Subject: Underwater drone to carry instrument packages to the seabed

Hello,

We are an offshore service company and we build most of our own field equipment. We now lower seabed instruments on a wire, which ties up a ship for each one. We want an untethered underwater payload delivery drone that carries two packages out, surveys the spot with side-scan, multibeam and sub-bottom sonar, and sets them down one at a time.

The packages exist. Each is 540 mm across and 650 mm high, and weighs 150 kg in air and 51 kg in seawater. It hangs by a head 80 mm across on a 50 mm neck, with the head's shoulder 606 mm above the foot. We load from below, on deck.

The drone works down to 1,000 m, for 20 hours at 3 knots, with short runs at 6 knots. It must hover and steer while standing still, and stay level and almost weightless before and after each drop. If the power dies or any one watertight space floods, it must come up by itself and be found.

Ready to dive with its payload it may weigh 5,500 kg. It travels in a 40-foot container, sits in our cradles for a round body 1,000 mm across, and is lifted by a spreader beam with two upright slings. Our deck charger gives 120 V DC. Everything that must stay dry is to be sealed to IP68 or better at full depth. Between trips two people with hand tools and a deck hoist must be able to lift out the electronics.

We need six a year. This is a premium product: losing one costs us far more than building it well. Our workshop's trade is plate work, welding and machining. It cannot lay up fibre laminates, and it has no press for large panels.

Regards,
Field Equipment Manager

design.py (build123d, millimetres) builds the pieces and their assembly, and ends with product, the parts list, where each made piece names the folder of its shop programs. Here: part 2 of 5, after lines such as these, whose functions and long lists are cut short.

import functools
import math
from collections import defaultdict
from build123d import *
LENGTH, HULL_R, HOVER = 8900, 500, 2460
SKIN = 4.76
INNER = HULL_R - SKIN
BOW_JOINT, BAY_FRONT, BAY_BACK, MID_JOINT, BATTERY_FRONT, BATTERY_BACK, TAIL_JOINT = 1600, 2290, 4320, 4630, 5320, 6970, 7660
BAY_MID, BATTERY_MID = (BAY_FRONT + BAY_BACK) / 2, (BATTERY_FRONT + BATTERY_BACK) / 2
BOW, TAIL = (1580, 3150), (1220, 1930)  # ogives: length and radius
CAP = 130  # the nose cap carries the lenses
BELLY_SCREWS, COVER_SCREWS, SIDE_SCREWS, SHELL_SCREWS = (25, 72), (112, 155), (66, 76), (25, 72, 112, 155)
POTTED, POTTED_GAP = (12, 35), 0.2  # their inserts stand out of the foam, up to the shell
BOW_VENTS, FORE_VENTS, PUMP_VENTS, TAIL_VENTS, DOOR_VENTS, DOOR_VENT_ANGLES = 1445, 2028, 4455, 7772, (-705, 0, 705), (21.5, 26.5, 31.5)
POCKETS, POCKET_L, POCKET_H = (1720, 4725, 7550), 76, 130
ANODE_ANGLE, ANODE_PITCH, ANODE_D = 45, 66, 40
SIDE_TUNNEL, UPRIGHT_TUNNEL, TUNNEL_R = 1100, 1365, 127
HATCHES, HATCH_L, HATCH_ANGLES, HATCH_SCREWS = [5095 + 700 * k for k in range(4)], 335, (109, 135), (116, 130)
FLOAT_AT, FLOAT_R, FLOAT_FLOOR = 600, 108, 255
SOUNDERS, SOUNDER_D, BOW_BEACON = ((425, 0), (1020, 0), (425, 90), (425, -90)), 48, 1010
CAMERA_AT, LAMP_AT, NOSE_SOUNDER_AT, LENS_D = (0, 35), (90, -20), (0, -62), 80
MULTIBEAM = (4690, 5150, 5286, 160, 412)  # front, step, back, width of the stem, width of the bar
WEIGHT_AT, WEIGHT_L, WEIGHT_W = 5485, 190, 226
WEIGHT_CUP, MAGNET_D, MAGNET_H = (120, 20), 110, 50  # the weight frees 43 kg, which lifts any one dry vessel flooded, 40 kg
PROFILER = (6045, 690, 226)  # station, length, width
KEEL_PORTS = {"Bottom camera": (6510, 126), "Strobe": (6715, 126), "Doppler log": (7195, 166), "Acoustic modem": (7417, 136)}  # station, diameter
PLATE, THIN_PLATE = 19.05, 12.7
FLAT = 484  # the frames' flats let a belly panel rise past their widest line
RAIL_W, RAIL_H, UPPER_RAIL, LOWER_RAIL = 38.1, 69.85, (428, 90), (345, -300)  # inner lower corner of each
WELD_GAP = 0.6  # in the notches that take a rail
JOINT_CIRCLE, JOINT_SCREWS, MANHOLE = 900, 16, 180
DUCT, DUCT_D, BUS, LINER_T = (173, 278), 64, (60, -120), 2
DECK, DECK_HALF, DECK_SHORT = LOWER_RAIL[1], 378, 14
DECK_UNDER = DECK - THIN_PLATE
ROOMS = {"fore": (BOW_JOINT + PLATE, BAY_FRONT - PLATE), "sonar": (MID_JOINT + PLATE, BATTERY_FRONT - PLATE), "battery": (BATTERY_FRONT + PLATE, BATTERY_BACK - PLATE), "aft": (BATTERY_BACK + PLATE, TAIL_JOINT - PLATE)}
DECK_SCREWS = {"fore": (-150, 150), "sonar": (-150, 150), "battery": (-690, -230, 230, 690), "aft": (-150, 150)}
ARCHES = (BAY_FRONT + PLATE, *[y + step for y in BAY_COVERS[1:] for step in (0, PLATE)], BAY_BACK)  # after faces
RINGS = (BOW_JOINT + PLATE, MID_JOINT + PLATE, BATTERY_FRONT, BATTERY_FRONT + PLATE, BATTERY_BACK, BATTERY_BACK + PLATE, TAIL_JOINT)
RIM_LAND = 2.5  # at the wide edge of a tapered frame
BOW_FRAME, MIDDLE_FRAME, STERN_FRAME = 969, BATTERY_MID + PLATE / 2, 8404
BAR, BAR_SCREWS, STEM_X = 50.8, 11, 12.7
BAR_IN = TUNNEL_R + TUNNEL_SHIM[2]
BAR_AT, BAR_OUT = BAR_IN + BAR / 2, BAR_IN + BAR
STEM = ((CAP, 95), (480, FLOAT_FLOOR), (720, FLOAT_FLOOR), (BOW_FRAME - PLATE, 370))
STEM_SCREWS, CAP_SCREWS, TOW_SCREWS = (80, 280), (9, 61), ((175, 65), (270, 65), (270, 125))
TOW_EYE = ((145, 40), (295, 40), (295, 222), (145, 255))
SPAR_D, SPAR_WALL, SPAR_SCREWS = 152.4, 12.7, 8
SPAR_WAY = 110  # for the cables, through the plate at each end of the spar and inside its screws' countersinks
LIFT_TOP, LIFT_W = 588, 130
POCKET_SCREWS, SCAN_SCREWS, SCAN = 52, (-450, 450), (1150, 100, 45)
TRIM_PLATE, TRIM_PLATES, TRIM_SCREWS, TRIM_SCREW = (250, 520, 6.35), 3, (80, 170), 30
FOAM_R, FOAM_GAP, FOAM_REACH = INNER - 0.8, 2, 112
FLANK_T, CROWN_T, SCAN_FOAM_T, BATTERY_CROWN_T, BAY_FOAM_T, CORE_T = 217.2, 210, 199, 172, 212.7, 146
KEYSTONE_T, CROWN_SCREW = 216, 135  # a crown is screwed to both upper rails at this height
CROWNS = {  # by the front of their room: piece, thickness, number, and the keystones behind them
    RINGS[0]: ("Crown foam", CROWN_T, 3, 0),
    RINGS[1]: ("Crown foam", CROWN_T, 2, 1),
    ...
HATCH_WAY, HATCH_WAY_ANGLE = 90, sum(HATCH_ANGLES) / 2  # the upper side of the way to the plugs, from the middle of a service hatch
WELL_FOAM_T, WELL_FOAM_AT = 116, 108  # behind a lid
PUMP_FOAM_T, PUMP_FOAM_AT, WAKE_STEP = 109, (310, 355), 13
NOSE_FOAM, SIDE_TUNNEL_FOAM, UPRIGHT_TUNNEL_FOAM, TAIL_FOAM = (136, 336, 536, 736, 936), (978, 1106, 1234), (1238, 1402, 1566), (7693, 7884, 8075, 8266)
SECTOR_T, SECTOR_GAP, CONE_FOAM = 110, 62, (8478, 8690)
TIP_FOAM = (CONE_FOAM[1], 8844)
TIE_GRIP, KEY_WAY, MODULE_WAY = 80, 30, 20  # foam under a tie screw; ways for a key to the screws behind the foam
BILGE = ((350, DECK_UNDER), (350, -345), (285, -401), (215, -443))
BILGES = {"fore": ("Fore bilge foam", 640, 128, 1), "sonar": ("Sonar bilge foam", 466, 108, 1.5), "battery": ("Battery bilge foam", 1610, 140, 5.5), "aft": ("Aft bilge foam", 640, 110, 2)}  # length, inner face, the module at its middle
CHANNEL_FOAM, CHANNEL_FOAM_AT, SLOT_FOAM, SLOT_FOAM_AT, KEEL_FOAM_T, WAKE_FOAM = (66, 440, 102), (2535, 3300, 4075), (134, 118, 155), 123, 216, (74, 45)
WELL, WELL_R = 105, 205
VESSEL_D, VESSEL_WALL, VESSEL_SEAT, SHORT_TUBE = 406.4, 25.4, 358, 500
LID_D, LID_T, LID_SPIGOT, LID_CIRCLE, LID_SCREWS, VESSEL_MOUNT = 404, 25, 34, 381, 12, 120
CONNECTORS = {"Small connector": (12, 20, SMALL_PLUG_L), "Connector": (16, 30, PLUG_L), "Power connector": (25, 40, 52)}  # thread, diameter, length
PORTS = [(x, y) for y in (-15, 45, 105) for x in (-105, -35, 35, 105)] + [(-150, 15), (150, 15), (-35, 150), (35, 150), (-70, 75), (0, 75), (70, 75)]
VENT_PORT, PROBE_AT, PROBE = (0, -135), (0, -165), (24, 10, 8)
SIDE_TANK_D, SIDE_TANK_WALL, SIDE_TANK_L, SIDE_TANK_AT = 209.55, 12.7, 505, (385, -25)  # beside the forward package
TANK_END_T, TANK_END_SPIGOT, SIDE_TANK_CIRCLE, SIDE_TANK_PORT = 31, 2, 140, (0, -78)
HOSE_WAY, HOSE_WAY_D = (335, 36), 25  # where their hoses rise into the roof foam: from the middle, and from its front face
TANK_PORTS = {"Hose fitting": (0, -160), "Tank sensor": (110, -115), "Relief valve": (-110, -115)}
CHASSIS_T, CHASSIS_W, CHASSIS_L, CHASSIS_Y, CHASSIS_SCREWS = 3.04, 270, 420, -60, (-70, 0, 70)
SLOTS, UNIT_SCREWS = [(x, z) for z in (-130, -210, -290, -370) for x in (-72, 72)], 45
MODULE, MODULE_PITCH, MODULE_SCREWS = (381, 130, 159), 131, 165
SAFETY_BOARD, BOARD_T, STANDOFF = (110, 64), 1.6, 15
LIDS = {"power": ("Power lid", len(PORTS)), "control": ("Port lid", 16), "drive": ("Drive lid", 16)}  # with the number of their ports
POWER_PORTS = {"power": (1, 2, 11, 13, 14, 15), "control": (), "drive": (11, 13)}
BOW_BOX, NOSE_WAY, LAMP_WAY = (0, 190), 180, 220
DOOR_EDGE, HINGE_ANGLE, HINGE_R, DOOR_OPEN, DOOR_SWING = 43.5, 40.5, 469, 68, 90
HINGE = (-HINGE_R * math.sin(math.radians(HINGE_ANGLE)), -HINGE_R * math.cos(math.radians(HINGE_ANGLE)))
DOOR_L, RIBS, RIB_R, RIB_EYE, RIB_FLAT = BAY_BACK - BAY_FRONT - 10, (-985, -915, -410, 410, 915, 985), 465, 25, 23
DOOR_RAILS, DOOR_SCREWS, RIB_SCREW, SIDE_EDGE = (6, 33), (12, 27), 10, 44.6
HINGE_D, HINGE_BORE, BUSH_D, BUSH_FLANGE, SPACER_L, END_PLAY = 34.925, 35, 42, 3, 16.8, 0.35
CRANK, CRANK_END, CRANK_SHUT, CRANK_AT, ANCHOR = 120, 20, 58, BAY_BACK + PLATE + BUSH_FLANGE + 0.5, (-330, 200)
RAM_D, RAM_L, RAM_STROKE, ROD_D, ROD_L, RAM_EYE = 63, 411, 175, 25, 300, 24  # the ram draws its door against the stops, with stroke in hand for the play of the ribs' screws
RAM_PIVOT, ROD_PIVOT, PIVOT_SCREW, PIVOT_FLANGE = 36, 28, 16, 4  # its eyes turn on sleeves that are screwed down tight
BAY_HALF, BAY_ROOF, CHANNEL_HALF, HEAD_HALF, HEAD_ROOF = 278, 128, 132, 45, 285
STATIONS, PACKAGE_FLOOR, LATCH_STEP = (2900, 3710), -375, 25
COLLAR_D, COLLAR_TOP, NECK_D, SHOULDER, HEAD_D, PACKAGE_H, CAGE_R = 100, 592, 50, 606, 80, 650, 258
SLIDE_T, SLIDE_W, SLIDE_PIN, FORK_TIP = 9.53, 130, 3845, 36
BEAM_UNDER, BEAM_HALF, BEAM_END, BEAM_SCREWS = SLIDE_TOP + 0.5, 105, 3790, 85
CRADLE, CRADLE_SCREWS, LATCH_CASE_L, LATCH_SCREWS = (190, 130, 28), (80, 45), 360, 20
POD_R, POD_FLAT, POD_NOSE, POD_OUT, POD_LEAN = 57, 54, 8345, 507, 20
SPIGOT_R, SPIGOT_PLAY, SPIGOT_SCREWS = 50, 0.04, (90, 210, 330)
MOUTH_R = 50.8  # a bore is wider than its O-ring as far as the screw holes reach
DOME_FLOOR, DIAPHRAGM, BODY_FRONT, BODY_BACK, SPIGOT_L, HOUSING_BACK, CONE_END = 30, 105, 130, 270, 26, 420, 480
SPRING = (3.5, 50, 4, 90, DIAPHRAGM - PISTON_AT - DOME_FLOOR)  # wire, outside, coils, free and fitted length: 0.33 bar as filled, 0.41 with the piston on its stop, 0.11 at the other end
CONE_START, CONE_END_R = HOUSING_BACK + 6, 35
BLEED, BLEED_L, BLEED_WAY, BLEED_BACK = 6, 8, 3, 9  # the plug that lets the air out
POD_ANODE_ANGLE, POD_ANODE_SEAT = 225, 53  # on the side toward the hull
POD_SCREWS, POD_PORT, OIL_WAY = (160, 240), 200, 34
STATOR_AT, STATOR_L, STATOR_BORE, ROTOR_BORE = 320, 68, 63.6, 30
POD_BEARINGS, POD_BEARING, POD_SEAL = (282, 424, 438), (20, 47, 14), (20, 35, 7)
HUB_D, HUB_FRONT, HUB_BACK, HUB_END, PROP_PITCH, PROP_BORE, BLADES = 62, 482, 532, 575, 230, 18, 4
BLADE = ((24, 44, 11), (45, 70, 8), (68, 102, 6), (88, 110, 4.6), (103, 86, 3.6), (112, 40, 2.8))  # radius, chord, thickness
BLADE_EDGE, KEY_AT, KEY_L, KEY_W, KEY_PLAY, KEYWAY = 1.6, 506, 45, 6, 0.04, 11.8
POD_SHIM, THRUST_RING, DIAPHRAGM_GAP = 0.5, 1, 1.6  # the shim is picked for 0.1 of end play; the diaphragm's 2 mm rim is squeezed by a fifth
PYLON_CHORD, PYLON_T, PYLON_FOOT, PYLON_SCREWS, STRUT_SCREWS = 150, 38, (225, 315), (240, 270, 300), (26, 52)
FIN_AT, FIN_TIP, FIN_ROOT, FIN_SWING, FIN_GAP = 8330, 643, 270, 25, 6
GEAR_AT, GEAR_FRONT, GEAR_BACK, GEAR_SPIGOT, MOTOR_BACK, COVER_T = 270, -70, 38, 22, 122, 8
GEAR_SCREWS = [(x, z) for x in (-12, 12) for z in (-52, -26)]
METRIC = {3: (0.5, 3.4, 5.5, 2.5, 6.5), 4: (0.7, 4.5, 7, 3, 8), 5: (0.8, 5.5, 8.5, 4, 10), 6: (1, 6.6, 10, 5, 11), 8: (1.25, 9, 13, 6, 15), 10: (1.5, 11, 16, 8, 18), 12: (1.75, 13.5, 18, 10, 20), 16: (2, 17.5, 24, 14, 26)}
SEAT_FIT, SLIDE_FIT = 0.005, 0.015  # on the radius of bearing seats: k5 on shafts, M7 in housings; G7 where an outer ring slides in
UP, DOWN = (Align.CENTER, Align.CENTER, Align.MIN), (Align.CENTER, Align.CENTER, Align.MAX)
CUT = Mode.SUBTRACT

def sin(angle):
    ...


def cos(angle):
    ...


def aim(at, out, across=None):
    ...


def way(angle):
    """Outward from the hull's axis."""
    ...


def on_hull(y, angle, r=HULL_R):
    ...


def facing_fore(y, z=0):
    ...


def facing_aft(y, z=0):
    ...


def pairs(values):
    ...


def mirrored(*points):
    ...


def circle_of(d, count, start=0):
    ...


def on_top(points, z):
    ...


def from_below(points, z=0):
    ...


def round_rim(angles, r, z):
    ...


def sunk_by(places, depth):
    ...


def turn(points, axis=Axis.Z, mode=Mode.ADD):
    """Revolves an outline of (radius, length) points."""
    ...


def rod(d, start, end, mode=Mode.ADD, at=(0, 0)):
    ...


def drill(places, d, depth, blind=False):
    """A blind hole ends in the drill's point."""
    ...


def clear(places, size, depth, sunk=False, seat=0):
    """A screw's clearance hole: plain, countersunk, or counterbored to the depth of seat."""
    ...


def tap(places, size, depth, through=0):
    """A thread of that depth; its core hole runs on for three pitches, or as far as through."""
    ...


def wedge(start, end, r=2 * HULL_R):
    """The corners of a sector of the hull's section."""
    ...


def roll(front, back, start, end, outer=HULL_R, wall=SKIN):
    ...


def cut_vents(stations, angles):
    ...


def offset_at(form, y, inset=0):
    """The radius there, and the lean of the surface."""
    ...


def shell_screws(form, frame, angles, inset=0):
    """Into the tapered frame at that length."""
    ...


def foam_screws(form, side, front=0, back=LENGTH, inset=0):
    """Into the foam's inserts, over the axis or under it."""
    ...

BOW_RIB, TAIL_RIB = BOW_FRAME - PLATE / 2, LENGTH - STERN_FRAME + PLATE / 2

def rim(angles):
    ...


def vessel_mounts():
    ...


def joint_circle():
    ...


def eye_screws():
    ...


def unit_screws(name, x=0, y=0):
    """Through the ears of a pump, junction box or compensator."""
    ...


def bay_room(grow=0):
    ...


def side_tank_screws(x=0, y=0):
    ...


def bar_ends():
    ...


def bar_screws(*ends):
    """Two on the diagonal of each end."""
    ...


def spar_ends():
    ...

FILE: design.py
def make_tail_flange():
    with BuildPart() as frame:
        with BuildSketch():
            Circle(INNER)
            Circle(SPAR_WAY / 2, mode=CUT)
        extrude(amount=PLATE)
        tap(rim(SHELL_SCREWS), 5, 14)
        clear(on_top(joint_circle(), PLATE), 12, PLATE)
        clear(on_top(spar_ends(), PLATE), 8, PLATE, sunk=True)
    return frame.part


def tapered_plate(form, rib):
    """A frame inside an ogive, with its wide face on z = 0."""
    wide = rib + PLATE / 2
    r = offset_at(form, wide - RIM_LAND, SKIN)[0]
    turn([(0, 0), (r, 0), (r, RIM_LAND), (offset_at(form, wide - PLATE, SKIN)[0], PLATE), (0, PLATE)])
    tap([facing_fore(wide).inverse() * p for p in shell_screws(form, rib, SHELL_SCREWS, SKIN)], 5, 13)


def make_bow_frame():
    with BuildPart() as frame:
        tapered_plate(BOW, BOW_RIB)
        for at in mirrored(DUCT):
            rod(DUCT_D, 0, PLATE, CUT, at)
        rod(30, 0, PLATE, CUT, (0, NOSE_WAY))
        clear(on_top(bar_screws(*bar_ends()), PLATE), 12, PLATE, sunk=True)
        clear(on_top(mirrored(*[(STEM_X, z) for z in pairs(STEM_SCREWS)]), PLATE), 8, PLATE)
    return frame.part


def make_stern_frame():
    with BuildPart() as frame:
        tapered_plate(TAIL, TAIL_RIB)
        rod(SPAR_WAY, 0, PLATE, CUT)
        clear(on_top(spar_ends(), PLATE), 8, PLATE, sunk=True)
        tap(on_top(unit_screws("Junction box"), PLATE), 8, PLATE, PLATE)
        for k in range(4):
            clear([Rot(0, 0, 45 + 90 * k) * Pos(GEAR_AT - z, x, PLATE) for x, z in GEAR_SCREWS], 8, PLATE)
            clear([Rot(0, 0, 90 * k) * Pos(r, 0, PLATE) for r in PYLON_SCREWS], 8, PLATE)
    return frame.part


RAILS = {  # front, back, after faces of its frames, rooms with a deck
    "Fore rail": (BOW_JOINT, MID_JOINT, (RINGS[0], BAY_FRONT, *ARCHES, BAY_BACK + PLATE, MID_JOINT), ("fore",)),
    "Aft rail": (MID_JOINT, TAIL_JOINT, (*RINGS[1:], MIDDLE_FRAME), ("sonar", "battery", "aft")),
}
HUNG = {12: [y + step for y in POCKETS for step in pairs([POCKET_SCREWS])], 8: [BATTERY_MID + step for step in SCAN_SCREWS]}  # screws of what hangs under the upper rails


def crown_screws(front):
    """Their stations in that room."""
    _, thickness, count, _ = CROWNS[front]
    return [front + (k + 0.5) * thickness for k in range(count)]


def rail(name):
    """Along y from its front end."""
    front, back, _, rooms = RAILS[name]
    with BuildPart() as bar:
        Box(RAIL_W, back - front, RAIL_H, align=(Align.CENTER, Align.MIN, Align.CENTER))
        for size, stations in HUNG.items():
            clear(on_top([(0, y - front) for y in stations if front < y < back], RAIL_H / 2), size, RAIL_H)
        clear([aim((RAIL_W / 2, y - front, CROWN_SCREW - UPPER_RAIL[1] - RAIL_H / 2), (1, 0, 0)) for room in CROWNS for y in crown_screws(room) if front < y < back], 5, RAIL_W)
        tap(from_below([(0, sum(ROOMS[room]) / 2 + step - front) for room in rooms for step in DECK_SCREWS[room]], -RAIL_H / 2), 8, 20)
    return bar.part


def make_fore_rail():
    return rail("Fore rail")


def make_aft_rail():
    return rail("Aft rail")


def make_bow_bar():
    length = BOW_JOINT - PLATE - BOW_FRAME
    with BuildPart() as bar:
        Box(BAR, length, BAR, align=(Align.CENTER, Align.MIN, Align.CENTER))
        tap([aim((x, y, z), (0, out, 0)) for y, out in ((0, -1), (length, 1)) for x, z in bar_screws((0, 0))], 12, 30)
        for side in (1, -1):
            clear([aim((0, SIDE_TUNNEL - BOW_FRAME, side * BAR / 2), (0, 0, side)), aim((side * BAR / 2, UPRIGHT_TUNNEL - BOW_FRAME, 0), (side, 0, 0))], 6, BAR / 2, sunk=True)
        ties = [sum(block) / 2 - BOW_FRAME for row in (SIDE_TUNNEL_FOAM, UPRIGHT_TUNNEL_FOAM) for block in zip(row, row[1:])]
        tap([aim((BAR / 2, y, 0), (1, 0, 0)) for y in ties], 8, BAR, BAR)
    return bar.part


def make_stem_plate():
    with BuildPart() as plate:
        with BuildSketch():
            Polygon(*[(y, -z) for y, z in STEM], *STEM[::-1], align=None)
            with Locations((LAMP_WAY, 0)):
                SlotOverall(110, 60, mode=CUT)
        extrude(amount=THIN_PLATE)
        tap([aim((CAP, z, THIN_PLATE / 2), (-1, 0, 0)) for z in pairs(CAP_SCREWS)], 8, 22)
        tap([aim((STEM[-1][0], z, THIN_PLATE / 2), (1, 0, 0)) for z in pairs(STEM_SCREWS)], 8, 19)
        tap([aim((FLOAT_AT, side * FLOAT_FLOOR, THIN_PLATE / 2), (0, side, 0)) for side in (1, -1)], 8, 19)
        clear(on_top([(y, side * z) for y, z in TOW_SCREWS for side in (1, -1)], THIN_PLATE), 10, THIN_PLATE, sunk=True)
    return plate.part


def make_tow_eye():
    with BuildPart() as eye:
        with BuildSketch() as outline:
            Polygon(*TOW_EYE, align=None)
            fillet(outline.vertices().sort_by(Axis.Y)[-1], 26)
            with Locations((TOW_EYE[3][0] + 32, TOW_EYE[3][1] - 44)):
                Circle(18, mode=CUT)
        extrude(amount=THIN_PLATE)
        tap(on_top(TOW_SCREWS, THIN_PLATE), 10, THIN_PLATE, THIN_PLATE)
    return eye.part


def make_lifting_eye():
    with BuildPart() as eye:
        with BuildSketch():
            Circle(INNER - 3)
            with Locations((0, 385)):
                Rectangle(400, 200, align=(Align.CENTER, Align.MIN), mode=Mode.INTERSECT)
            with Locations((0, LIFT_TOP)):
                RectangleRounded(LIFT_W, 180, 55, align=(Align.CENTER, Align.MAX))
            with Locations((0, LIFT_TOP - 55)):
                Circle(26, mode=CUT)
        extrude(amount=PLATE)
        clear(on_top(eye_screws(), PLATE), 12, PLATE, sunk=True)
    return eye.part


SPAR_L = STERN_FRAME - TAIL_JOINT - 2 * PLATE


def make_tail_spar():
    with BuildPart() as tube:
        rod(SPAR_D, 0, SPAR_L)
        rod(SPAR_D - 2 * SPAR_WALL, 0, SPAR_L, CUT)
        tap(on_top(spar_ends(), SPAR_L) + from_below(spar_ends()), 8, 19)
        drill(round_rim(range(45, 360, 90), SPAR_D / 2, FIN_AT - TAIL_JOINT - PLATE), 25, SPAR_WALL + 2)
    return tube.part


def modules(room):
    """Stations of the battery modules, which leave the cable end of a short room free."""
    front, back = ROOMS[room]
    if room == "battery":
        return [BATTERY_MID + side * (PLATE / 2 + 4 + (k + 0.5) * MODULE_PITCH) for side, ks in ((-1, range(5, -1, -1)), (1, range(6))) for k in ks]
    return [(back - 4 - 4 * MODULE_PITCH if room == "fore" else front + 4) + (k + 0.5) * MODULE_PITCH for k in range(4)]


KEEL_UNITS = {  # room, station, places of its screws
    "Multibeam": ("sonar", MULTIBEAM[1], mirrored((MULTIBEAM[3] / 2 + 12, -380), (MULTIBEAM[3] / 2 + 12, -80))),
    "Weight magnet": ("battery", WEIGHT_AT, mirrored((MAGNET_D / 2 + 12, 0))),
    "Sub-bottom profiler": ("battery", PROFILER[0], mirrored((PROFILER[2] / 2 + 12, -250), (PROFILER[2] / 2 + 12, 250))),
    **{name: ("battery" if y < BATTERY_BACK else "aft", y, mirrored((d / 2 + 12, 0))) for name, (y, d) in KEEL_PORTS.items()},
}
DECK_WAYS = {"sonar": ROOMS["sonar"][1] - 70, "battery": BATTERY_MID, "aft": ROOMS["aft"][1] - 70}


def deck_screws(room):
    return mirrored(*[(LOWER_RAIL[0] + RAIL_W / 2, y) for y in DECK_SCREWS[room]])


def module_screws(room):
    return mirrored(*[(MODULE_SCREWS, y - sum(ROOMS[room]) / 2) for y in modules(room)])


def trim_screws():
    return mirrored(TRIM_SCREWS, (TRIM_SCREWS[0], -TRIM_SCREWS[1]))


def deck(room):
    front, back = ROOMS[room]
    middle = (front + back) / 2
    hung = [(x, at + y - middle) for where, at, screws in KEEL_UNITS.values() if where == room for x, y in screws]
    with BuildPart() as plate:
        with BuildSketch():
            RectangleRounded(2 * DECK_HALF, back - front - 2 * DECK_SHORT, 10)
            if room in DECK_WAYS:
                with Locations((0, DECK_WAYS[room] - middle)):
                    SlotOverall(130, 40, mode=CUT)
        extrude(amount=THIN_PLATE)
        clear(from_below(deck_screws(room)), 8, THIN_PLATE)
        clear(from_below(module_screws(room)), 8, THIN_PLATE, sunk=True)
        tap(from_below(hung or trim_screws()), 8, THIN_PLATE, THIN_PLATE)
    return plate.part


def make_fore_deck():
    return deck("fore")


def make_sonar_deck():
    return deck("sonar")


def make_battery_deck():
    return deck("battery")


def make_aft_deck():
    return deck("aft")


def make_trim_plate():
    with BuildPart() as plate:
        with BuildSketch():
            RectangleRounded(*TRIM_PLATE[:2], 15)
        extrude(amount=TRIM_PLATE[2])
        clear(on_top(trim_screws(), TRIM_PLATE[2]), 8, TRIM_PLATE[2])
    return plate.part


WEIGHT_R, WEIGHT_DROP = HULL_R - 1, MAGNET_H - DECK_UNDER  # its underside, and the floor of its cup, from the hull's axis


def make_drop_weight():
    """It hangs toward +z by the floor of its cup, and closes its opening flush; the cup is wide, so that it falls clear when the hull leans."""
    d, depth = WEIGHT_CUP
    with BuildPart() as weight:
        with BuildSketch(Plane.XZ):
            with Locations((0, -depth)):
                Rectangle(WEIGHT_W, HULL_R, align=(Align.CENTER, Align.MIN))
            with Locations((0, -WEIGHT_DROP)):
                Circle(WEIGHT_R, mode=Mode.INTERSECT)
        extrude(amount=WEIGHT_L / 2, both=True)
        rod(d, -depth, 0, CUT)
    return weight.part


POCKET_BLOCK, POCKET_DEEP, LASHING_D, LASHING_DEEP = (130, 2 * UPPER_RAIL[1], FLAT - UPPER_RAIL[0]), 50, 25.4, 18


def pocket_screws():
    return [aim((x, POCKET_BLOCK[1] / 2, RAIL_W / 2), (0, 1, 0)) for x in pairs([POCKET_SCREWS])]


def make_lashing_pocket():
    with BuildPart() as block:
        Box(*POCKET_BLOCK, align=UP)
        with BuildSketch(Plane.XY.offset(POCKET_BLOCK[2])):
            RectangleRounded(POCKET_L, POCKET_H, 10)
        extrude(amount=-POCKET_DEEP, mode=CUT)
        drill([aim((0, side * POCKET_BLOCK[1] / 2, POCKET_BLOCK[2] - LASHING_DEEP), (0, side, 0)) for side in (1, -1)], LASHING_D + 0.1, (POCKET_BLOCK[1] - POCKET_H) / 2)
        tap(pocket_screws(), 12, 24)
    return block.part


def make_lashing_bar():
    with BuildPart() as bar:
        Cylinder(LASHING_D / 2, POCKET_BLOCK[1] - 4)
    return bar.part


# Buoyancy foam, as seen from ahead

FOAM_CORNER = 10  # the router's cutter


def hull_section(flat=FLAT - 0.5):
    with BuildSketch() as section:
        Circle(FOAM_R)
        Rectangle(2 * flat, 2 * HULL_R, mode=Mode.INTERSECT)
    return section.sketch


def notch(x0, x1, y0, y1):
    with Locations(((x0 + x1) / 2, (y0 + y1) / 2)):
        RectangleRounded(abs(x1 - x0), abs(y1 - y0), FOAM_CORNER, mode=CUT)


def rail_notches(below=0):
    """With room for the screws' heads; below opens them downward."""
    for side in (1, -1):
        for x, y in (UPPER_RAIL, LOWER_RAIL):
            notch(side * (x - 4), side * 600, y - 4 - below, y + RAIL_H + (13 if y > 0 else 4))


def joint_notches():
    """Ways to the screws of a hull joint."""
    with PolarLocations((JOINT_CIRCLE - KEY_WAY) / 2, JOINT_SCREWS):
        RectangleRounded(200, KEY_WAY, FOAM_CORNER, align=(Align.MIN, Align.CENTER), mode=CUT)


def slab(outline, thickness):
    with BuildPart() as block:
        extrude(outline, thickness, dir=(0, 0, 1))
    return block.part


def flank_foam(thickness, recess=0, flat=FLAT - 0.5, behind=4):
    """Beside a vessel and the batteries, to port."""
    with BuildSketch() as outline:
        add(hull_section(flat))
        with Locations((BUS[0] + 20, DECK)):
            Rectangle(HULL_R, WELL - DECK, align=Align.MIN, mode=Mode.INTERSECT)
        with Locations((0, WELL)):
            Circle(WELL_R, mode=CUT)
        notch(0, MODULE[0] / 2 + 1.5, -HULL_R, DECK + MODULE[2] + 4)
        rail_notches()
        if recess:
            notch(UPPER_RAIL[0] - behind, 600, UPPER_RAIL[1] - recess - 4, 200)
    return slab(outline.sketch, thickness)


def crown_section(well=WELL_R):
    with BuildSketch() as section:
        add(hull_section())
        with Locations((0, WELL)):
            Rectangle(2 * HULL_R, HULL_R, align=(Align.CENTER, Align.MIN), mode=Mode.INTERSECT)
            Circle(well, mode=CUT)
        with Locations(*[Rot(0, 0, 270 - a) * Pos(FLAT, 0) for a in pairs([sum(HATCH_SCREWS) / 2])]):
            Rectangle(50, HULL_R, align=(Align.MIN, Align.CENTER), mode=CUT)  # under the hatches' lands
    return section.sketch


def duct_slots():
    """Open toward the vessel's lid, and straight down, so that a crown lifts off the cables."""
    for x, y in mirrored(DUCT):
        for middle in ((x / 2, (y + WELL) / 2), (x, WELL)):
            add(SlotCenterPoint(middle, (x, y), DUCT_D, mode=Mode.PRIVATE), mode=CUT)


def crown_inserts(thickness):
    """They stand out of the foam, up to the rails."""
    return [aim((x, CROWN_SCREW, thickness / 2), (x, 0, 0)) for x in pairs([UPPER_RAIL[0] - POTTED_GAP])]


def crown_foam(thickness):
    with BuildPart() as block:
        with BuildSketch():
            add(crown_section())
            duct_slots()
            rail_notches()
        extrude(amount=thickness, dir=(0, 0, 1))
        drill(crown_inserts(thickness), POTTED[0] + 0.2, POTTED[1] + 0.2, blind=True)
    return block.part


def make_keystone_foam():
    """The crown between two service hatches; it leaves a way open from each to the vessel's lid."""
    with BuildSketch() as outline:
        add(crown_section(VESSEL_D / 2 + 0.05))
        duct_slots()
        for side in (1, -1):
            with Locations(Rot(0, 0, 270 + side * HATCH_WAY_ANGLE) * Pos(0, side * (HATCH_WAY - HULL_R) / 2)):
                Rectangle(HULL_R, HATCH_WAY + HULL_R, align=(Align.MIN, Align.CENTER), mode=CUT)
    return slab(outline.sketch, KEYSTONE_T)


def make_well_foam():
    """It hangs under a keystone, and lifts out with it to bare the next vessel's screws."""
    with BuildSketch() as outline:
        with Locations((0, WELL)):
            Circle(VESSEL_D / 2)
    return slab(outline.sketch, WELL_FOAM_T)


def make_flank_foam():
    return flank_foam(FLANK_T)


def make_pocket_foam():
    return flank_foam(FLANK_T, POCKET_BLOCK[1])


def make_scan_foam():
    with BuildPart() as block:
        add(flank_foam(SCAN_FOAM_T, SCAN[1], FLAT - 1, behind=17))
        rod(2 * (FOAM_R - SKIN), 0, SCAN_FOAM_T, Mode.INTERSECT)
    return block.part


def make_crown_foam():
    return crown_foam(CROWN_T)


def make_battery_crown_foam():
    return crown_foam(BATTERY_CROWN_T)


def make_bay_side_foam():
    """It goes in from the bay, and hooks over the lower rail."""
    with BuildSketch() as outline:
        Circle(FOAM_R)
        with Locations((BAY_HALF + 1, DECK)):
            Rectangle(HULL_R, UPPER_RAIL[1] - FOAM_GAP - DECK, align=Align.MIN, mode=Mode.INTERSECT)
        notch(LOWER_RAIL[0] - 4, 600, -600, LOWER_RAIL[1] + RAIL_H + 4)
    return slab(outline.sketch, BAY_FOAM_T)


def make_bay_roof_foam():
    under = UPPER_RAIL[1] - 0.2
    with BuildPart() as block:
        with BuildSketch():
            add(hull_section())
            with Locations((0, under)):
                Rectangle(2 * HULL_R, HULL_R, align=(Align.CENTER, Align.MIN), mode=Mode.INTERSECT)
            add(bay_room(1), mode=CUT)
            for x, y in mirrored(DUCT):
                add(SlotCenterPoint((x * 0.85, y * 0.85), (x, y), DUCT_D, mode=Mode.PRIVATE), mode=CUT)
            rail_notches(below=20)
        extrude(amount=BAY_FOAM_T, dir=(0, 0, 1))
        for side in (1, -1):
            mouth, duct = (Vector(side * x, y, BAY_FOAM_T - HOSE_WAY[1]) for x, y in ((HOSE_WAY[0], under), DUCT))
            drill(sunk_by([aim(mouth, mouth - duct)], -HOSE_WAY_D / 2), HOSE_WAY_D, round((mouth - duct).length) - 5)
    return block.part


CORE_SIDE = (395, 210)


def make_core_foam():
    """It stands on the lower rails, with ways to the joint's screws, the tank's screws, the rams' pivots and the hinge shafts."""
    with BuildSketch() as outline:
        add(hull_section())
        for side in (1, -1):
            for x, y in (CORE_SIDE, (LOWER_RAIL[0] - FOAM_CORNER, LOWER_RAIL[1] + RAIL_H)):
                notch(side * x, side * 600, -600, y)
        with Locations(*mirrored(DUCT)):
            Circle(DUCT_D / 2, mode=CUT)
        with Locations(*vessel_mounts(), *mirrored(ANCHOR)):
            Circle(KEY_WAY / 2 + 3, mode=CUT)
        for x, y in mirrored(HINGE):
            notch(x - math.copysign(KEY_WAY, x), math.copysign(600, x), -600, y + 2 * KEY_WAY)
        joint_notches()
    return slab(outline.sketch, CORE_T)


def make_pump_foam():
    """Between the rails, outboard of a door's ram."""
    low, high = LOWER_RAIL[1] + RAIL_H + FOAM_GAP, UPPER_RAIL[1] - FOAM_GAP
    with BuildSketch() as outline:
        add(hull_section())
        Polygon((PUMP_FOAM_AT[0], low), (HULL_R, low), (HULL_R, high), (PUMP_FOAM_AT[1], high), align=None, mode=Mode.INTERSECT)
    return slab(outline.sketch, PUMP_FOAM_T)


def bilge_corners(room):
    inner = BILGES[room][2]
    return [(inner, DECK_UNDER), (inner, -int(math.sqrt((FOAM_R - FOAM_GAP) ** 2 - inner**2))), *BILGE[::-1]]


def bilge_middle(room):
    k, row = BILGES[room][3], modules(room)
    return (row[math.floor(k)] + row[math.ceil(k)]) / 2


def make_bilge_foam(room):
    """Drilled under the modules' screws, alike from both ends."""
    length = BILGES[room][1]
    ways = sorted({round(step, 3) for step in pairs([y - bilge_middle(room) for y in modules(room)])})
    with BuildPart() as block:
        with BuildSketch():
            Polygon(*bilge_corners(room), align=None)
        extrude(amount=length, dir=(0, 0, 1))
        drill([aim((MODULE_SCREWS, DECK_UNDER, length / 2 + step), (0, 1, 0)) for step in ways], MODULE_WAY, 155)
    return block.part


def make_keel_foam():
    """It lies in the belly panel, under the trim plates and their screws."""
    with BuildSketch() as outline:
        Circle(INNER - 0.1)
        with Locations((0, DECK_UNDER - TRIM_PLATES * TRIM_PLATE[2] - 10)):
            Rectangle(2 * (BILGES["fore"][2] - FOAM_GAP), HULL_R, align=(Align.CENTER, Align.MAX), mode=Mode.INTERSECT)
    return slab(outline.sketch, KEEL_FOAM_T)


def make_channel_foam():
    """Beside the latch, clear of the packages."""
    with BuildPart() as block:
        Box(*CHANNEL_FOAM, align=DOWN)
    return block.part


def make_slot_foam():
    """On a deck, at the end of a row of batteries."""
    with BuildPart() as block:
        Box(*SLOT_FOAM, align=UP)
    return block.part


def make_wake_foam():
    """Behind the upright tunnel, on the bow flange."""
    thickness, foot = WAKE_FOAM
    with BuildSketch() as outline:
        Circle(int(offset_at(BOW, BOW_JOINT - PLATE - thickness - WAKE_STEP, SKIN)[0] - FOAM_GAP))
        with Locations((0, foot)):
            Rectangle(2 * TUNNEL_R - 0.2, HULL_R, align=(Align.CENTER, Align.MIN), mode=Mode.INTERSECT)
        joint_notches()
    return slab(outline.sketch, thickness)


def foam_inserts(form, narrow, wide, half):
    """In the axes of a block, which lies toward half."""
    places = [facing_fore(wide).inverse() * p for side in (1, -1) for p in foam_screws(form, side, narrow, wide, SKIN + POTTED_GAP)]
    return [p for p in places if p.position.dot(Vector(half)) > 0]


def tie_screws(narrow, wide, half):
    """They hold a block against the outer faces of two bow bars."""
    return [aim((x + math.copysign(BAR / 2 + TIE_GRIP, x), y, (wide - narrow) / 2), (x, 0, 0)) for x, y in bar_ends() if Vector(x, y).dot(Vector(half)) > 0]


BESIDE, OVER = (1, 0), (0, 1)

def stepped_foam(form, narrow, wide, outline, half, steps=4, tied=False):
    """The outline, cut back in steps to lie inside an ogive between two lengths; its wide face is on z = 0."""
    levels = [wide - narrow - FOAM_REACH * k / steps for k in range(steps + 1)] + [0]
    corners = [(int(offset_at(form, wide - top, SKIN)[0] - FOAM_GAP), z) for top, foot in zip(levels, levels[1:]) for z in (top, foot)]
    with BuildPart() as block:
        extrude(outline, wide - narrow, dir=(0, 0, 1))
        turn([(0, 0), *corners[::-1], (0, wide - narrow)], mode=Mode.INTERSECT)
        drill(foam_inserts(form, narrow, wide, half), POTTED[0] + 0.2, POTTED[1] + 0.2, blind=True)
        if tied:
            clear(tie_screws(narrow, wide, half), 8, TIE_GRIP)
    return block.part


def make_nose_foam(k):
    """To port of the stem; turned over, it serves to starboard."""
    narrow, wide = NOSE_FOAM[k:k + 2]
    least = offset_at(BOW, narrow, SKIN)[0]
    with BuildSketch() as outline:
        with Locations((STEM_X + THIN_PLATE / 2, 0)):
            Rectangle(HULL_R, 2 * HULL_R, align=(Align.MIN, Align.CENTER))
        notch(0, LAMP_AT[0] + 12, LAMP_AT[1] - 12, 12 - LAMP_AT[1])
        if wide > SOUNDERS[0][0]:
            notch(least - 24, 600, -28, 28)
        for side in (1, -1):
            if narrow < FLOAT_AT + FLOAT_R and wide > FLOAT_AT - FLOAT_R:
                notch(0, FLOAT_R + 3 if narrow < FLOAT_AT < wide else 0.85 * FLOAT_R, side * (min(FLOAT_FLOOR, least) - 14), side * 600)
    return stepped_foam(BOW, narrow, wide, outline.sketch, BESIDE)


def make_side_tunnel_foam(k):
    """Over the tunnel; turned over, it serves under it."""
    narrow, wide = SIDE_TUNNEL_FOAM[k:k + 2]
    with BuildSketch() as outline:
        with Locations((0, TUNNEL_R + 0.5)):
            Rectangle(2 * HULL_R, HULL_R, align=(Align.CENTER, Align.MIN))
        for side in (1, -1):
            notch(side * (BAR_IN - 4), side * BAR_OUT, 0, BAR_OUT + FOAM_CORNER)
            notch(side * (BAR_OUT + TIE_GRIP), side * 600, 0, BAR_AT + 20)
        with Locations(*mirrored(DUCT)):
            Circle(DUCT_D / 2, mode=CUT)
        notch(-16, 16, 0, DUCT[1] + 16)
        notch(-DUCT[0], 16, DUCT[1] - 30, DUCT[1] + 16)
        if k == 0:
            notch(-30, 30, offset_at(BOW, narrow, SKIN)[0] - 32, 600)
    return stepped_foam(BOW, narrow, wide, outline.sketch, OVER, 2, tied=True)


def make_upright_tunnel_foam(k):
    narrow, wide = UPRIGHT_TUNNEL_FOAM[k:k + 2]
    with BuildSketch() as outline:
        with Locations((TUNNEL_R + 0.5, 0)):
            Rectangle(HULL_R, 2 * HULL_R, align=(Align.MIN, Align.CENTER))
        for side in (1, -1):
            notch(0, BAR_OUT, side * (BAR_IN - FOAM_CORNER), side * (BAR_OUT + FOAM_CORNER))
            notch(BAR_OUT + TIE_GRIP, 600, side * (BAR_AT - 20), side * (BAR_AT + 20))
            notch(0, DUCT[0] + DUCT_D / 2, side * (DUCT[1] - DUCT_D / 2), side * (DUCT[1] + DUCT_D / 2))
        notch(0, TUNNEL_R + 65, -16, 16)
    return stepped_foam(BOW, narrow, wide, outline.sketch, BESIDE, 1, tied=True)


def make_tail_foam(k):
    wide, narrow = (LENGTH - y for y in TAIL_FOAM[k:k + 2])
    with BuildSketch() as outline:
        Rectangle(2 * HULL_R, HULL_R, align=(Align.CENTER, Align.MIN))
        Circle(SPAR_D / 2 + 0.1, mode=CUT)
        if k == 0:
            joint_notches()
    return stepped_foam(TAIL, narrow, wide, outline.sketch, OVER)


def make_sector_foam():
    """Between two fin actuators."""
    with BuildSketch() as outline:
        Circle(int(offset_at(TAIL, LENGTH - TAIL_FOAM[-1] - SECTOR_T, SKIN)[0] - FOAM_GAP))
        with Locations(Rot(0, 0, 45) * Pos(SECTOR_GAP, SECTOR_GAP)):
            Rectangle(HULL_R, HULL_R, align=Align.MIN, mode=Mode.INTERSECT)
        notch(-KEY_WAY / 2, KEY_WAY / 2, PYLON_SCREWS[0] - KEY_WAY / 2, 600)
    return slab(outline.sketch, SECTOR_T)


def make_cone_foam():
    """It sits between the pylons."""
    with BuildSketch() as outline:
        Circle(HULL_R)
        with PolarLocations(PYLON_FOOT[0] - 12, 4):
            RectangleRounded(300, PYLON_T, FOAM_CORNER, align=(Align.MIN, Align.CENTER), mode=CUT)
    return stepped_foam(TAIL, LENGTH - CONE_FOAM[1], LENGTH - CONE_FOAM[0], outline.sketch, OVER)


def make_tip_foam():
    with BuildSketch() as outline:
        Circle(HULL_R)
    return stepped_foam(TAIL, LENGTH - TIP_FOAM[1], LENGTH - TIP_FOAM[0], outline.sketch, OVER, 7)


# Pressure vessels, along z

def lid_screws():
    return circle_of(LID_CIRCLE, LID_SCREWS, 180 / LID_SCREWS)


def make_short_tube():
    outer, inner, seat, deep = VESSEL_D / 2, VESSEL_D / 2 - VESSEL_WALL, VESSEL_SEAT / 2, LID_SPIGOT + 2
    end = [(inner, deep), (seat, deep), (seat, 3), (seat + 1, 0), (outer, 0)]
    with BuildPart() as tube:
        turn(end + [(r, SHORT_TUBE - z) for r, z in end[::-1]])
        tap(on_top(lid_screws(), SHORT_TUBE) + from_below(lid_screws()), 8, 22)
    return tube.part


LID_RINGS, LID_GROOVE = (-9, -19), (4, 6.6)  # O-rings of 5 mm cord: depth and width of their grooves


def grooves(r, middles, depth, width):
    """The corners of O-ring grooves in a spigot, in the order of middles."""
    step = math.copysign(width / 2, middles[-1] - middles[0] or 1)
    return [point for z in middles for point in ((r, z - step), (r - depth, z - step), (r - depth, z + step), (r, z + step))]


def lid():
    """The flange stands on z = 0, and the spigot hangs below. Two threads jack it off, and one on top takes a hoist ring."""
    r, outer = VESSEL_SEAT / 2 - 0.05, LID_D / 2
    turn([(0, LID_T), (outer - 1, LID_T), (outer, LID_T - 1), (outer, 0), (r, 0), *grooves(r, LID_RINGS, *LID_GROOVE), (r, 1 - LID_SPIGOT), (r - 1, -LID_SPIGOT), (0, -LID_SPIGOT)])
    clear(on_top(lid_screws(), LID_T), 8, LID_T, sunk=True)
    tap(on_top(circle_of(LID_CIRCLE, 2), LID_T), 8, LID_T, LID_T)
    tap(round_rim([90], outer, LID_T / 2), 10, 20)


def make_blind_lid():
    with BuildPart() as cap:
        lid()
        tap(on_top([(x, y - WELL) for x, y in vessel_mounts()], LID_T), 12, 22)
    return cap.part


def chassis_screws():
    return [(x, CHASSIS_Y - 35) for x in CHASSIS_SCREWS]


def connector(housing, port):
    return "Power connector" if port in POWER_PORTS[housing] else "Connector"


def port_lid(housing):
    with BuildPart() as cap:
        lid()
        for k, port in enumerate(PORTS[:LIDS[housing][1]]):
            size = CONNECTORS[connector(housing, k)][0]
            tap(on_top([port], LID_T), size, size + 4, LID_T + LID_SPIGOT)
        tap(on_top([VENT_PORT], LID_T), 16, 20, LID_T + LID_SPIGOT)
        tap(from_below(chassis_screws(), -LID_SPIGOT), 6, 14)
    return cap.part


def make_port_lid():
    return port_lid("control")


def make_power_lid():
    return port_lid("power")


def make_drive_lid():
    return port_lid("drive")


def make_tank_lid():
    with BuildPart() as cap:
        lid()
        tap(on_top(TANK_PORTS.values(), LID_T), 16, 20, LID_T + LID_SPIGOT)
    return cap.part


def make_side_tank():
    with BuildPart() as tube:
        rod(SIDE_TANK_D, 0, SIDE_TANK_L)
        rod(SIDE_TANK_D - 2 * SIDE_TANK_WALL, 0, SIDE_TANK_L, CUT)
    return tube.part


def tank_end():
    """It stands on the tube's end, which lies on z = 0; its spigot centres it for welding."""
    rod(SIDE_TANK_D, 0, TANK_END_T)
    rod(SIDE_TANK_D - 2 * SIDE_TANK_WALL - 1, -TANK_END_SPIGOT, 0)


def make_side_tank_floor():
    with BuildPart() as end:
        tank_end()
        tap(on_top(side_tank_screws(), TANK_END_T), 8, 15)
    return end.part


def make_side_tank_lid():
    with BuildPart() as end:
        tank_end()
        tap(on_top([SIDE_TANK_PORT], TANK_END_T), 16, 20, TANK_END_T + TANK_END_SPIGOT)
    return end.part


def shelf_screws(slots=SLOTS):
    return [aim((x + step, CHASSIS_Y - CHASSIS_T, z), (0, -1, 0)) for x, z in slots for step in pairs([UNIT_SCREWS])]


CHASSIS_ANGLE, CHASSIS_SHELF, CHASSIS_NECK, ANGLE_SCREWS = (50.8, 4.76), 331.5, 25, (-105, -35, 35, 105)


def angle_screws(depth=0):
    return [aim((x, CHASSIS_Y - depth, -35), (0, 1, 0)) for x in ANGLE_SCREWS]


def make_chassis():
    """The lid lies on z = 0; the edges of the shelf bear in the tube."""
    with BuildPart() as shelf:
        for width, start in ((CHASSIS_W, 1), (CHASSIS_SHELF, CHASSIS_NECK)):
            with Locations((0, CHASSIS_Y, -start)):
                Box(width, CHASSIS_T, CHASSIS_L - start, align=(Align.CENTER, Align.MAX, Align.MAX))
        clear(angle_screws(), 4, CHASSIS_T, sunk=True)
        clear(shelf_screws(), 3, CHASSIS_T)
    return shelf.part


def chassis_angle():
    """Its section in y and z."""
    (leg, wall), top = CHASSIS_ANGLE, CHASSIS_Y - CHASSIS_T
    return [(top - y, -z) for y, z in ((0, 0), (leg, 0), (leg, wall), (wall, wall), (wall, leg), (0, leg))]


def make_chassis_angle():
    with BuildPart() as angle:
        with BuildSketch(Plane.YZ):
            Polygon(*chassis_angle(), align=None)
        extrude(amount=CHASSIS_W / 2, both=True)
        clear(from_below(chassis_screws(), -CHASSIS_ANGLE[1]), 6, CHASSIS_ANGLE[1])
        tap(angle_screws(CHASSIS_T), 4, CHASSIS_ANGLE[1], CHASSIS_ANGLE[1])
    return angle.part


def make_safety_board():
    with BuildPart() as board:
        with BuildSketch():
            RectangleRounded(*SAFETY_BOARD, 3)
            with Locations(*mirrored((UNIT_SCREWS, 0))):
                Circle(1.6, mode=CUT)
        extrude(amount=BOARD_T)
    return board.part


# Doors: the starboard leaf, shut, in the hull's axes from the middle of the bay

def door_screws(r=HULL_R):
    return [on_hull(y, a, r) for y in RIBS if abs(y) != RIBS[-2] for a in DOOR_SCREWS]


def make_door_skin():
    with BuildPart() as skin:
        roll(-DOOR_L / 2, DOOR_L / 2, 0.3, DOOR_EDGE)
        cut_vents(DOOR_VENTS, DOOR_VENT_ANGLES)
        clear(door_screws(), 5, SKIN, sunk=True)
    return skin.part


def rib_screw():
    """Upright when the door is shut; its low head swings clear of the payload."""
    return aim((HINGE[0], HINGE[1] + RIB_FLAT, PLATE / 2), (0, 1, 0))


def make_door_rib():
    with BuildPart() as rib:
        with BuildSketch():
            Circle(INNER)
            Circle(RIB_R, mode=CUT)
            Polygon(*wedge(2, HINGE_ANGLE), align=None, mode=Mode.INTERSECT)
            with Locations(HINGE):
                Circle(RIB_EYE)
            with Locations((HINGE[0], HINGE[1] + RIB_FLAT + 5)):
                Rectangle(30, 10, mode=CUT)
            with Locations(*[Rot(0, 0, 270 - a) * Pos(RIB_R + PLATE - 20, 0) for a in DOOR_RAILS]):
                Rectangle(40, RAIL_W + WELD_GAP, mode=CUT)
        extrude(amount=PLATE)
        drill([Pos(*HINGE, PLATE)], HINGE_BORE, PLATE)
        clear([rib_screw()], RIB_SCREW, RIB_FLAT - 6)
        tap(round_rim([270 - a for a in DOOR_SCREWS], INNER, PLATE / 2), 5, 14)
    return rib.part


def make_door_rail():
    with BuildPart() as bar:
        Box(2 * RIBS[-1] + PLATE, RAIL_W, PLATE, align=DOWN)
    return bar.part


SHAFT_FRONT, SHAFT_BACK = BAY_FRONT - PLATE - BAY_MID, CRANK_AT + PLATE - BAY_MID
CRANK_PIN = 12  # a ground pin, pressed into holes that are reamed H7 through crank and shaft together


def make_hinge_shaft():
    """Ground titanium bar, along y from the middle of the bay; its screws come from +z."""
    with BuildPart() as shaft:
        with Locations(facing_aft(SHAFT_FRONT)):
            Cylinder(HINGE_D / 2, SHAFT_BACK - SHAFT_FRONT, align=UP)
        tap(on_top([(0, y) for y in RIBS], HINGE_D / 2), RIB_SCREW, 13)
        drill([aim((HINGE_D / 2, SHAFT_BACK - PLATE / 2, 0), (1, 0, 0))], CRANK_PIN, HINGE_D)
    return shaft.part


def make_hinge_bush():
    """Its flange is shut in behind the spacer; its bore allows for the press fit and for swelling."""
    with BuildPart() as bush:
        r, outer = HINGE_D / 2 + 0.2, BUSH_D / 2
        turn([(r, -PLATE), (outer - 0.5, -PLATE), (outer + 0.045, 1 - PLATE), (outer + 0.045, 0), (outer + 3, 0), (outer + 3, BUSH_FLANGE), (r, BUSH_FLANGE)])
    return bush.part


def make_hinge_spacer():
    with BuildPart() as sleeve:
        rod(BUSH_D + 4, 0, SPACER_L)
        rod(HINGE_D + 0.3, 0, SPACER_L, CUT)
    return sleeve.part


def crank_pin():
    """Level when the door is shut; its far end lies in the root of the arm."""
    return round_rim([180 - CRANK_SHUT], RIB_EYE, PLATE / 2)[0]


def make_door_crank():
    taper = math.degrees(math.asin((RIB_EYE - CRANK_END) / CRANK))
    with BuildPart() as crank:
        with BuildSketch():
            Circle(RIB_EYE)
            with Locations((CRANK, 0)):
                Circle(CRANK_END)
            Polygon(*[(x + r * sin(taper), side * r * cos(taper)) for x, r, side in ((0, RIB_EYE, -1), (CRANK, CRANK_END, -1), (CRANK, CRANK_END, 1), (0, RIB_EYE, 1))], align=None)
        extrude(amount=PLATE)
        drill([Pos(0, 0, PLATE)], HINGE_BORE, PLATE)
        tap([Pos(CRANK, 0, PLATE)], PIVOT_SCREW, PLATE, PLATE)
        drill([crank_pin()], CRANK_PIN, 2 * RIB_EYE + 10)
    return crank.part


def pivot_sleeve(d, length):
    """It stands on z = 0; its flange keeps the eye on."""
    with BuildPart() as sleeve:
        r, outer, flange, top = METRIC[PIVOT_SCREW][1] / 2, d / 2 - 0.04, d / 2 + PIVOT_FLANGE, length + PIVOT_FLANGE
        turn([(r, 0), (outer - 0.3, 0), (outer, 0.3), (outer, length), (flange, length), (flange, top), (r, top)])
    return sleeve.part


def make_ram_sleeve():
    return pivot_sleeve(RAM_PIVOT, 2 * RAM_AXIS)


def make_rod_sleeve():
    return pivot_sleeve(ROD_PIVOT, RAM_EYE + 1)


# Payload holder, from the forward station

def cradle_screws(y=0):
    return mirrored(*[(CRADLE_SCREWS[0], y + step) for step in pairs(CRADLE_SCREWS[1:])])


def beam_screws():
    return from_below(mirrored(*[(BEAM_SCREWS, y - PLATE / 2 - STATIONS[0]) for y in (ARCHES[0], *ARCHES[2:4])]))


def make_roof_beam():
    with BuildPart() as beam:
        with BuildSketch():
            with Locations((0, BAY_FRONT - STATIONS[0])):
                Rectangle(2 * BEAM_HALF, BEAM_END - BAY_FRONT, align=(Align.CENTER, Align.MIN))
            with Locations(*[(0, y - STATIONS[0]) for y in STATIONS]):
                Circle(HEAD_D / 2 + 0.5, mode=CUT)
        extrude(amount=PLATE)
        clear(beam_screws(), 8, PLATE, sunk=True)
        tap(from_below([p for y in STATIONS for p in cradle_screws(y - STATIONS[0])]), 8, PLATE, PLATE)
    return beam.part


CRADLE_WAY, CRADLE_WIDE, CRADLE_LEAD, CRADLE_WASHER = SLIDE_T + 0.6, SLIDE_W + 1, 5, 1.6


def make_cradle():
    """It hangs from z = 0."""
    with BuildPart() as block:
        Box(*CRADLE, align=DOWN)
        Box(CRADLE_WIDE, CRADLE[1], CRADLE_WAY, align=DOWN, mode=CUT)
        r = COLLAR_D / 2 + 0.5
        turn([(0, 0), (r, 0), (r, CRADLE_LEAD - CRADLE[2]), (r + CRADLE_LEAD, -CRADLE[2]), (0, -CRADLE[2])], mode=CUT)
        clear(from_below(cradle_screws(), -CRADLE[2]), 8, CRADLE[2])
    return block.part


def make_latch_slide():
    """The forks are staggered by one step, so that they let go in turn."""
    with BuildPart() as slide:
        with BuildSketch():
            with Locations((0, -110)):
                RectangleRounded(SLIDE_W, SLIDE_PIN + 18 - STATIONS[0] + 110, 12, align=(Align.CENTER, Align.MIN))
            for k, y in enumerate(STATIONS):
                tip = y - STATIONS[0] + FORK_TIP - k * LATCH_STEP
                notch(-HEAD_D / 2 - 4, HEAD_D / 2 + 4, y - STATIONS[0] - HEAD_D / 2 - LATCH_STEP - 8, tip)
                notch(-NECK_D / 2 - 1, NECK_D / 2 + 1, tip - 30, tip + 2 * LATCH_STEP)
        extrude(amount=SLIDE_T)
        drill([Pos(0, SLIDE_PIN - STATIONS[0], SLIDE_T)], 12.2, SLIDE_T)
    return slide.part


# Thruster, along z from its nose, with the mounting flat toward -y

SPIGOT_GROOVE = (2.3, 4)  # O-ring of 3 mm cord
DOME_SCREW_AT, BODY_SCREW_AT, CONE_SCREW_AT, BODY_RING, CONE_RING = BODY_FRONT - 11, BODY_BACK + 8, HOUSING_BACK - 8, BODY_BACK + 18, HOUSING_BACK - 18
POD_SEAT = 37  # depth of the mounting screws' heads
PLUG_R, PILOT_R = SPIGOT_R - SPIGOT_PLAY, MOUTH_R - SPIGOT_PLAY
SEAL_LAND = POD_SEAL[0] - 0.04  # the bearings pass over it without touching


def mouth(end, screw):
    """The corners of a bore from its end inward: wide past the screw holes, then a cone to the land that the O-ring seals on."""
    way_in = math.copysign(1, screw - end)
    return [(MOUTH_R + 0.5, end), (MOUTH_R, end + 0.5 * way_in), (MOUTH_R, screw + 3.5 * way_in), (SPIGOT_R, screw + 6 * way_in)]


def pilot(shoulder, screw):
    """The corners of the spigot that fits it, from its shoulder onward."""
    way_in = math.copysign(1, screw - shoulder)
    return [(PILOT_R, shoulder), (PILOT_R, screw + 3 * way_in), (PLUG_R, screw + 3.8 * way_in)]


def radial_screws(z, r=POD_R):
    return round_rim(SPIGOT_SCREWS, r, z)


def pod_screws():
    return [aim((0, POD_R, z), (0, 1, 0)) for z in POD_SCREWS]


def pod_anode():
    return round_rim([POD_ANODE_ANGLE], POD_ANODE_SEAT, POD_PORT)[0]


def cone_bleed():
    """It leads to the room behind the shaft seal, which is highest while the pod is filled nose down."""
    lean = math.degrees(math.atan2(POD_R - CONE_END_R, CONE_END - CONE_START))
    return aim((0, -CONE_END_R - BLEED_BACK * sin(lean), CONE_END - BLEED_BACK * cos(lean)), (0, -cos(lean), sin(lean)))


def make_pod_dome():
    with BuildPart() as dome:
        with BuildSketch(Plane.XZ):
            with BuildLine():
                arc = CenterArc((0, POD_R), POD_R, -90, 90)
                Polyline(arc @ 1, (POD_R, BODY_FRONT), (SPIGOT_R + 0.5, BODY_FRONT), (SPIGOT_R, BODY_FRONT - 0.5), (SPIGOT_R, DIAPHRAGM), (42, DIAPHRAGM), (42, DOME_FLOOR + 10), (SPRING[1] / 2 + 0.3, DOME_FLOOR + 10), (SPRING[1] / 2 + 0.3, DOME_FLOOR), (0, DOME_FLOOR), (0, 0))
            make_face()
        revolve(axis=Axis.Z)
        rod(8, 0, DOME_FLOOR, CUT)
        clear(radial_screws(DOME_SCREW_AT), 5, POD_R - SPIGOT_R, sunk=True)
    return dome.part


def make_pod_body():
    front, back, seat, floor = DIAPHRAGM + DIAPHRAGM_GAP, BODY_BACK + SPIGOT_L, POD_BEARING[1] / 2 + SLIDE_FIT, POD_BEARINGS[0] - POD_SHIM
    with BuildPart() as body:
        turn([(0, front), (PLUG_R - 1, front), (PLUG_R, front + 1), (PLUG_R, BODY_FRONT), (POD_R, BODY_FRONT), (POD_R, BODY_BACK), *pilot(BODY_BACK, BODY_SCREW_AT), *grooves(PLUG_R, [BODY_RING], *SPIGOT_GROOVE),
              (PLUG_R, back - 1), (PLUG_R - 1, back), (seat + 0.5, back), (seat, back - 0.5), (seat, floor), (seat - 3, floor), (seat - 3, POD_BEARINGS[0] - 3), (0, POD_BEARINGS[0] - 3)])
        with Locations((0, -POD_FLAT, POD_PORT)):
            Box(60, 10, 200, align=(Align.CENTER, Align.MAX, Align.CENTER), mode=CUT)
        drill([Pos(OIL_WAY, 0, back)], 12, back - POD_PORT + 6, blind=True)
        drill([aim((OIL_WAY / 2, 0, front), (0, 0, -1))], 12, POD_PORT - front + 6, blind=True)
        tap(radial_screws(DOME_SCREW_AT, PLUG_R) + radial_screws(BODY_SCREW_AT, PILOT_R), 5, 12)
        clear(pod_screws(), 8, POD_R + POD_FLAT, seat=POD_SEAT)
        for port, depth in ((aim((0, -POD_FLAT, POD_PORT), (0, -1, 0)), POD_FLAT + 8), (aim((POD_R, 0, POD_PORT), (1, 0, 0)), POD_R)):
            drill([port], 10, depth, blind=True)
            tap([port], 12, 14)
        with Locations(pod_anode()):
            Cylinder(ANODE_D / 2 + 1, 10, align=UP, mode=CUT)
        tap([pod_anode()], 4, 8)
    return body.part


def make_pod_housing():
    r, land = SPIGOT_R, SPIGOT_R - 3
    with BuildPart() as tube:
        turn([(POD_R, BODY_BACK), (POD_R, HOUSING_BACK), *mouth(HOUSING_BACK, CONE_SCREW_AT), (r, STATOR_AT), (land, STATOR_AT), (land, BODY_BACK + SPIGOT_L + 1), (r, BODY_BACK + SPIGOT_L + 1), *mouth(BODY_BACK, BODY_SCREW_AT)[::-1]])
        clear(radial_screws(BODY_SCREW_AT) + radial_screws(CONE_SCREW_AT), 5, POD_R - MOUTH_R, sunk=True)
    return tube.part


def make_pod_cone():
    front, seat, seal, floor = HOUSING_BACK - SPIGOT_L, POD_BEARING[1] / 2 + SLIDE_FIT, POD_SEAL[1] / 2, POD_BEARINGS[-1] + POD_BEARING[2]
    with BuildPart() as cone:
        turn([(seat + 0.5, front), (PLUG_R - 1, front), (PLUG_R, front + 1), *grooves(PLUG_R, [CONE_RING], *SPIGOT_GROOVE), *pilot(HOUSING_BACK, CONE_SCREW_AT)[::-1], (POD_R, HOUSING_BACK), (POD_R, CONE_START), (CONE_END_R, CONE_END), (seal + 0.5, CONE_END),
              (seal, CONE_END - 1.5), (seal, CONE_END - 10), (14, CONE_END - 10), (14, floor + 3), (seat - 3, floor + 3), (seat - 3, floor), (seat, floor), (seat, front + 0.5)])
        tap(radial_screws(CONE_SCREW_AT, PILOT_R), 5, 12)
        drill([cone_bleed()], BLEED_WAY, 27)
        tap([cone_bleed()], BLEED, BLEED_L + 2)
    return cone.part


def make_propeller_shaft():
    journal, seat, hub, front, end, collar = POD_BEARING[0] / 2 + SEAT_FIT, ROTOR_BORE / 2 - 0.02, PROP_BORE / 2 - 0.02, POD_BEARINGS[0], HUB_BACK - 2, STATOR_AT + STATOR_L
    with BuildPart() as shaft:
        turn([(0, front), (journal - 0.5, front), (journal, front + 0.5), (journal, front + POD_BEARING[2]), (13, front + POD_BEARING[2]), (13, STATOR_AT - 6), (seat, STATOR_AT - 4), (seat, collar), (17, collar), (17, collar + 4), (13, collar + 4),
              (13, POD_BEARINGS[1]), (journal, POD_BEARINGS[1]), (journal, POD_BEARINGS[2] + POD_BEARING[2]), (SEAL_LAND / 2, POD_BEARINGS[2] + POD_BEARING[2] + 1), (SEAL_LAND / 2, CONE_END), (journal - 0.3, HUB_FRONT - THRUST_RING),
              (hub, HUB_FRONT - THRUST_RING), (hub, end - 0.5), (hub - 0.5, end), (0, end)])
        with BuildSketch(Plane.YZ.offset(PROP_BORE / 2 - 3.5)):
            with Locations((0, KEY_AT)):
                SlotOverall(KEY_L, KEY_W, rotation=90)
        extrude(amount=5, mode=CUT)
        tap([Pos(0, 0, end)], 6, 14)
    return shaft.part


def blade_section(chord, thick):
    """A lens, so that it pulls alike both ways."""
    backs = [Edge.make_bezier((-chord / 2, side * BLADE_EDGE / 2), (0, side * (thick - BLADE_EDGE / 2)), (chord / 2, side * BLADE_EDGE / 2)) for side in (1, -1)]
    return Face(Wire([*backs, *[Edge.make_line(backs[0] @ end, backs[1] @ end) for end in (0, 1)]]))


def blade_place(hand, r):
    """A section's chord lies along x, at the angle that gives the pitch."""
    return Location(Plane.YZ.offset(r)) * Pos(0, (HUB_FRONT + HUB_BACK) / 2) * Rot(0, 0, hand * math.degrees(math.atan2(PROP_PITCH, 2 * math.pi * r)))


def blade(hand):
    with BuildPart() as vane:
        for r, chord, thick in BLADE:
            with BuildSketch(blade_place(hand, r)):
                add(blade_section(chord, thick))
        loft()
    return vane.part


def propeller(hand):
    vane = blade(hand)
    with BuildPart() as screw:
        rod(HUB_D, HUB_FRONT, HUB_BACK)
        with PolarLocations(0, BLADES):
            add(vane)
        drill([Pos(0, 0, HUB_BACK)], PROP_BORE, HUB_BACK - HUB_FRONT)
        with Locations((0, 0, KEY_AT)):
            Box(KEYWAY, KEY_W + KEY_PLAY, 60, align=(Align.MIN, Align.CENTER, Align.CENTER), mode=CUT)
    return screw.part


def make_right_propeller():
    return propeller(1)


def make_left_propeller():
    return propeller(-1)


HUB_SEAT = HUB_BACK + 16


def make_hub_cone():
    with BuildPart() as cone:
        with BuildSketch(Plane.XZ):
            with BuildLine():
                arc = SagittaArc((HUB_D / 2, HUB_BACK), (7, HUB_END), -3)
                Polyline(arc @ 1, (5.5, HUB_END), (5.5, HUB_SEAT), (3.3, HUB_SEAT), (3.3, HUB_BACK), arc @ 0)
            make_face()
        revolve(axis=Axis.Z)
    return cone.part


def pod_place(angle):
    """A stern thruster leans in toward the tail."""
    out, aft = way(angle), Vector(0, 1, 0)
    axis, up = aft * cos(POD_LEAN) - out * sin(POD_LEAN), aft * sin(POD_LEAN) + out * cos(POD_LEAN)
    return aim(out * POD_OUT + aft * POD_NOSE, axis, up.cross(axis))


def pylon_station():
    return round((pod_place(180) * Pos(0, -POD_FLAT, POD_PORT)).position.Y)
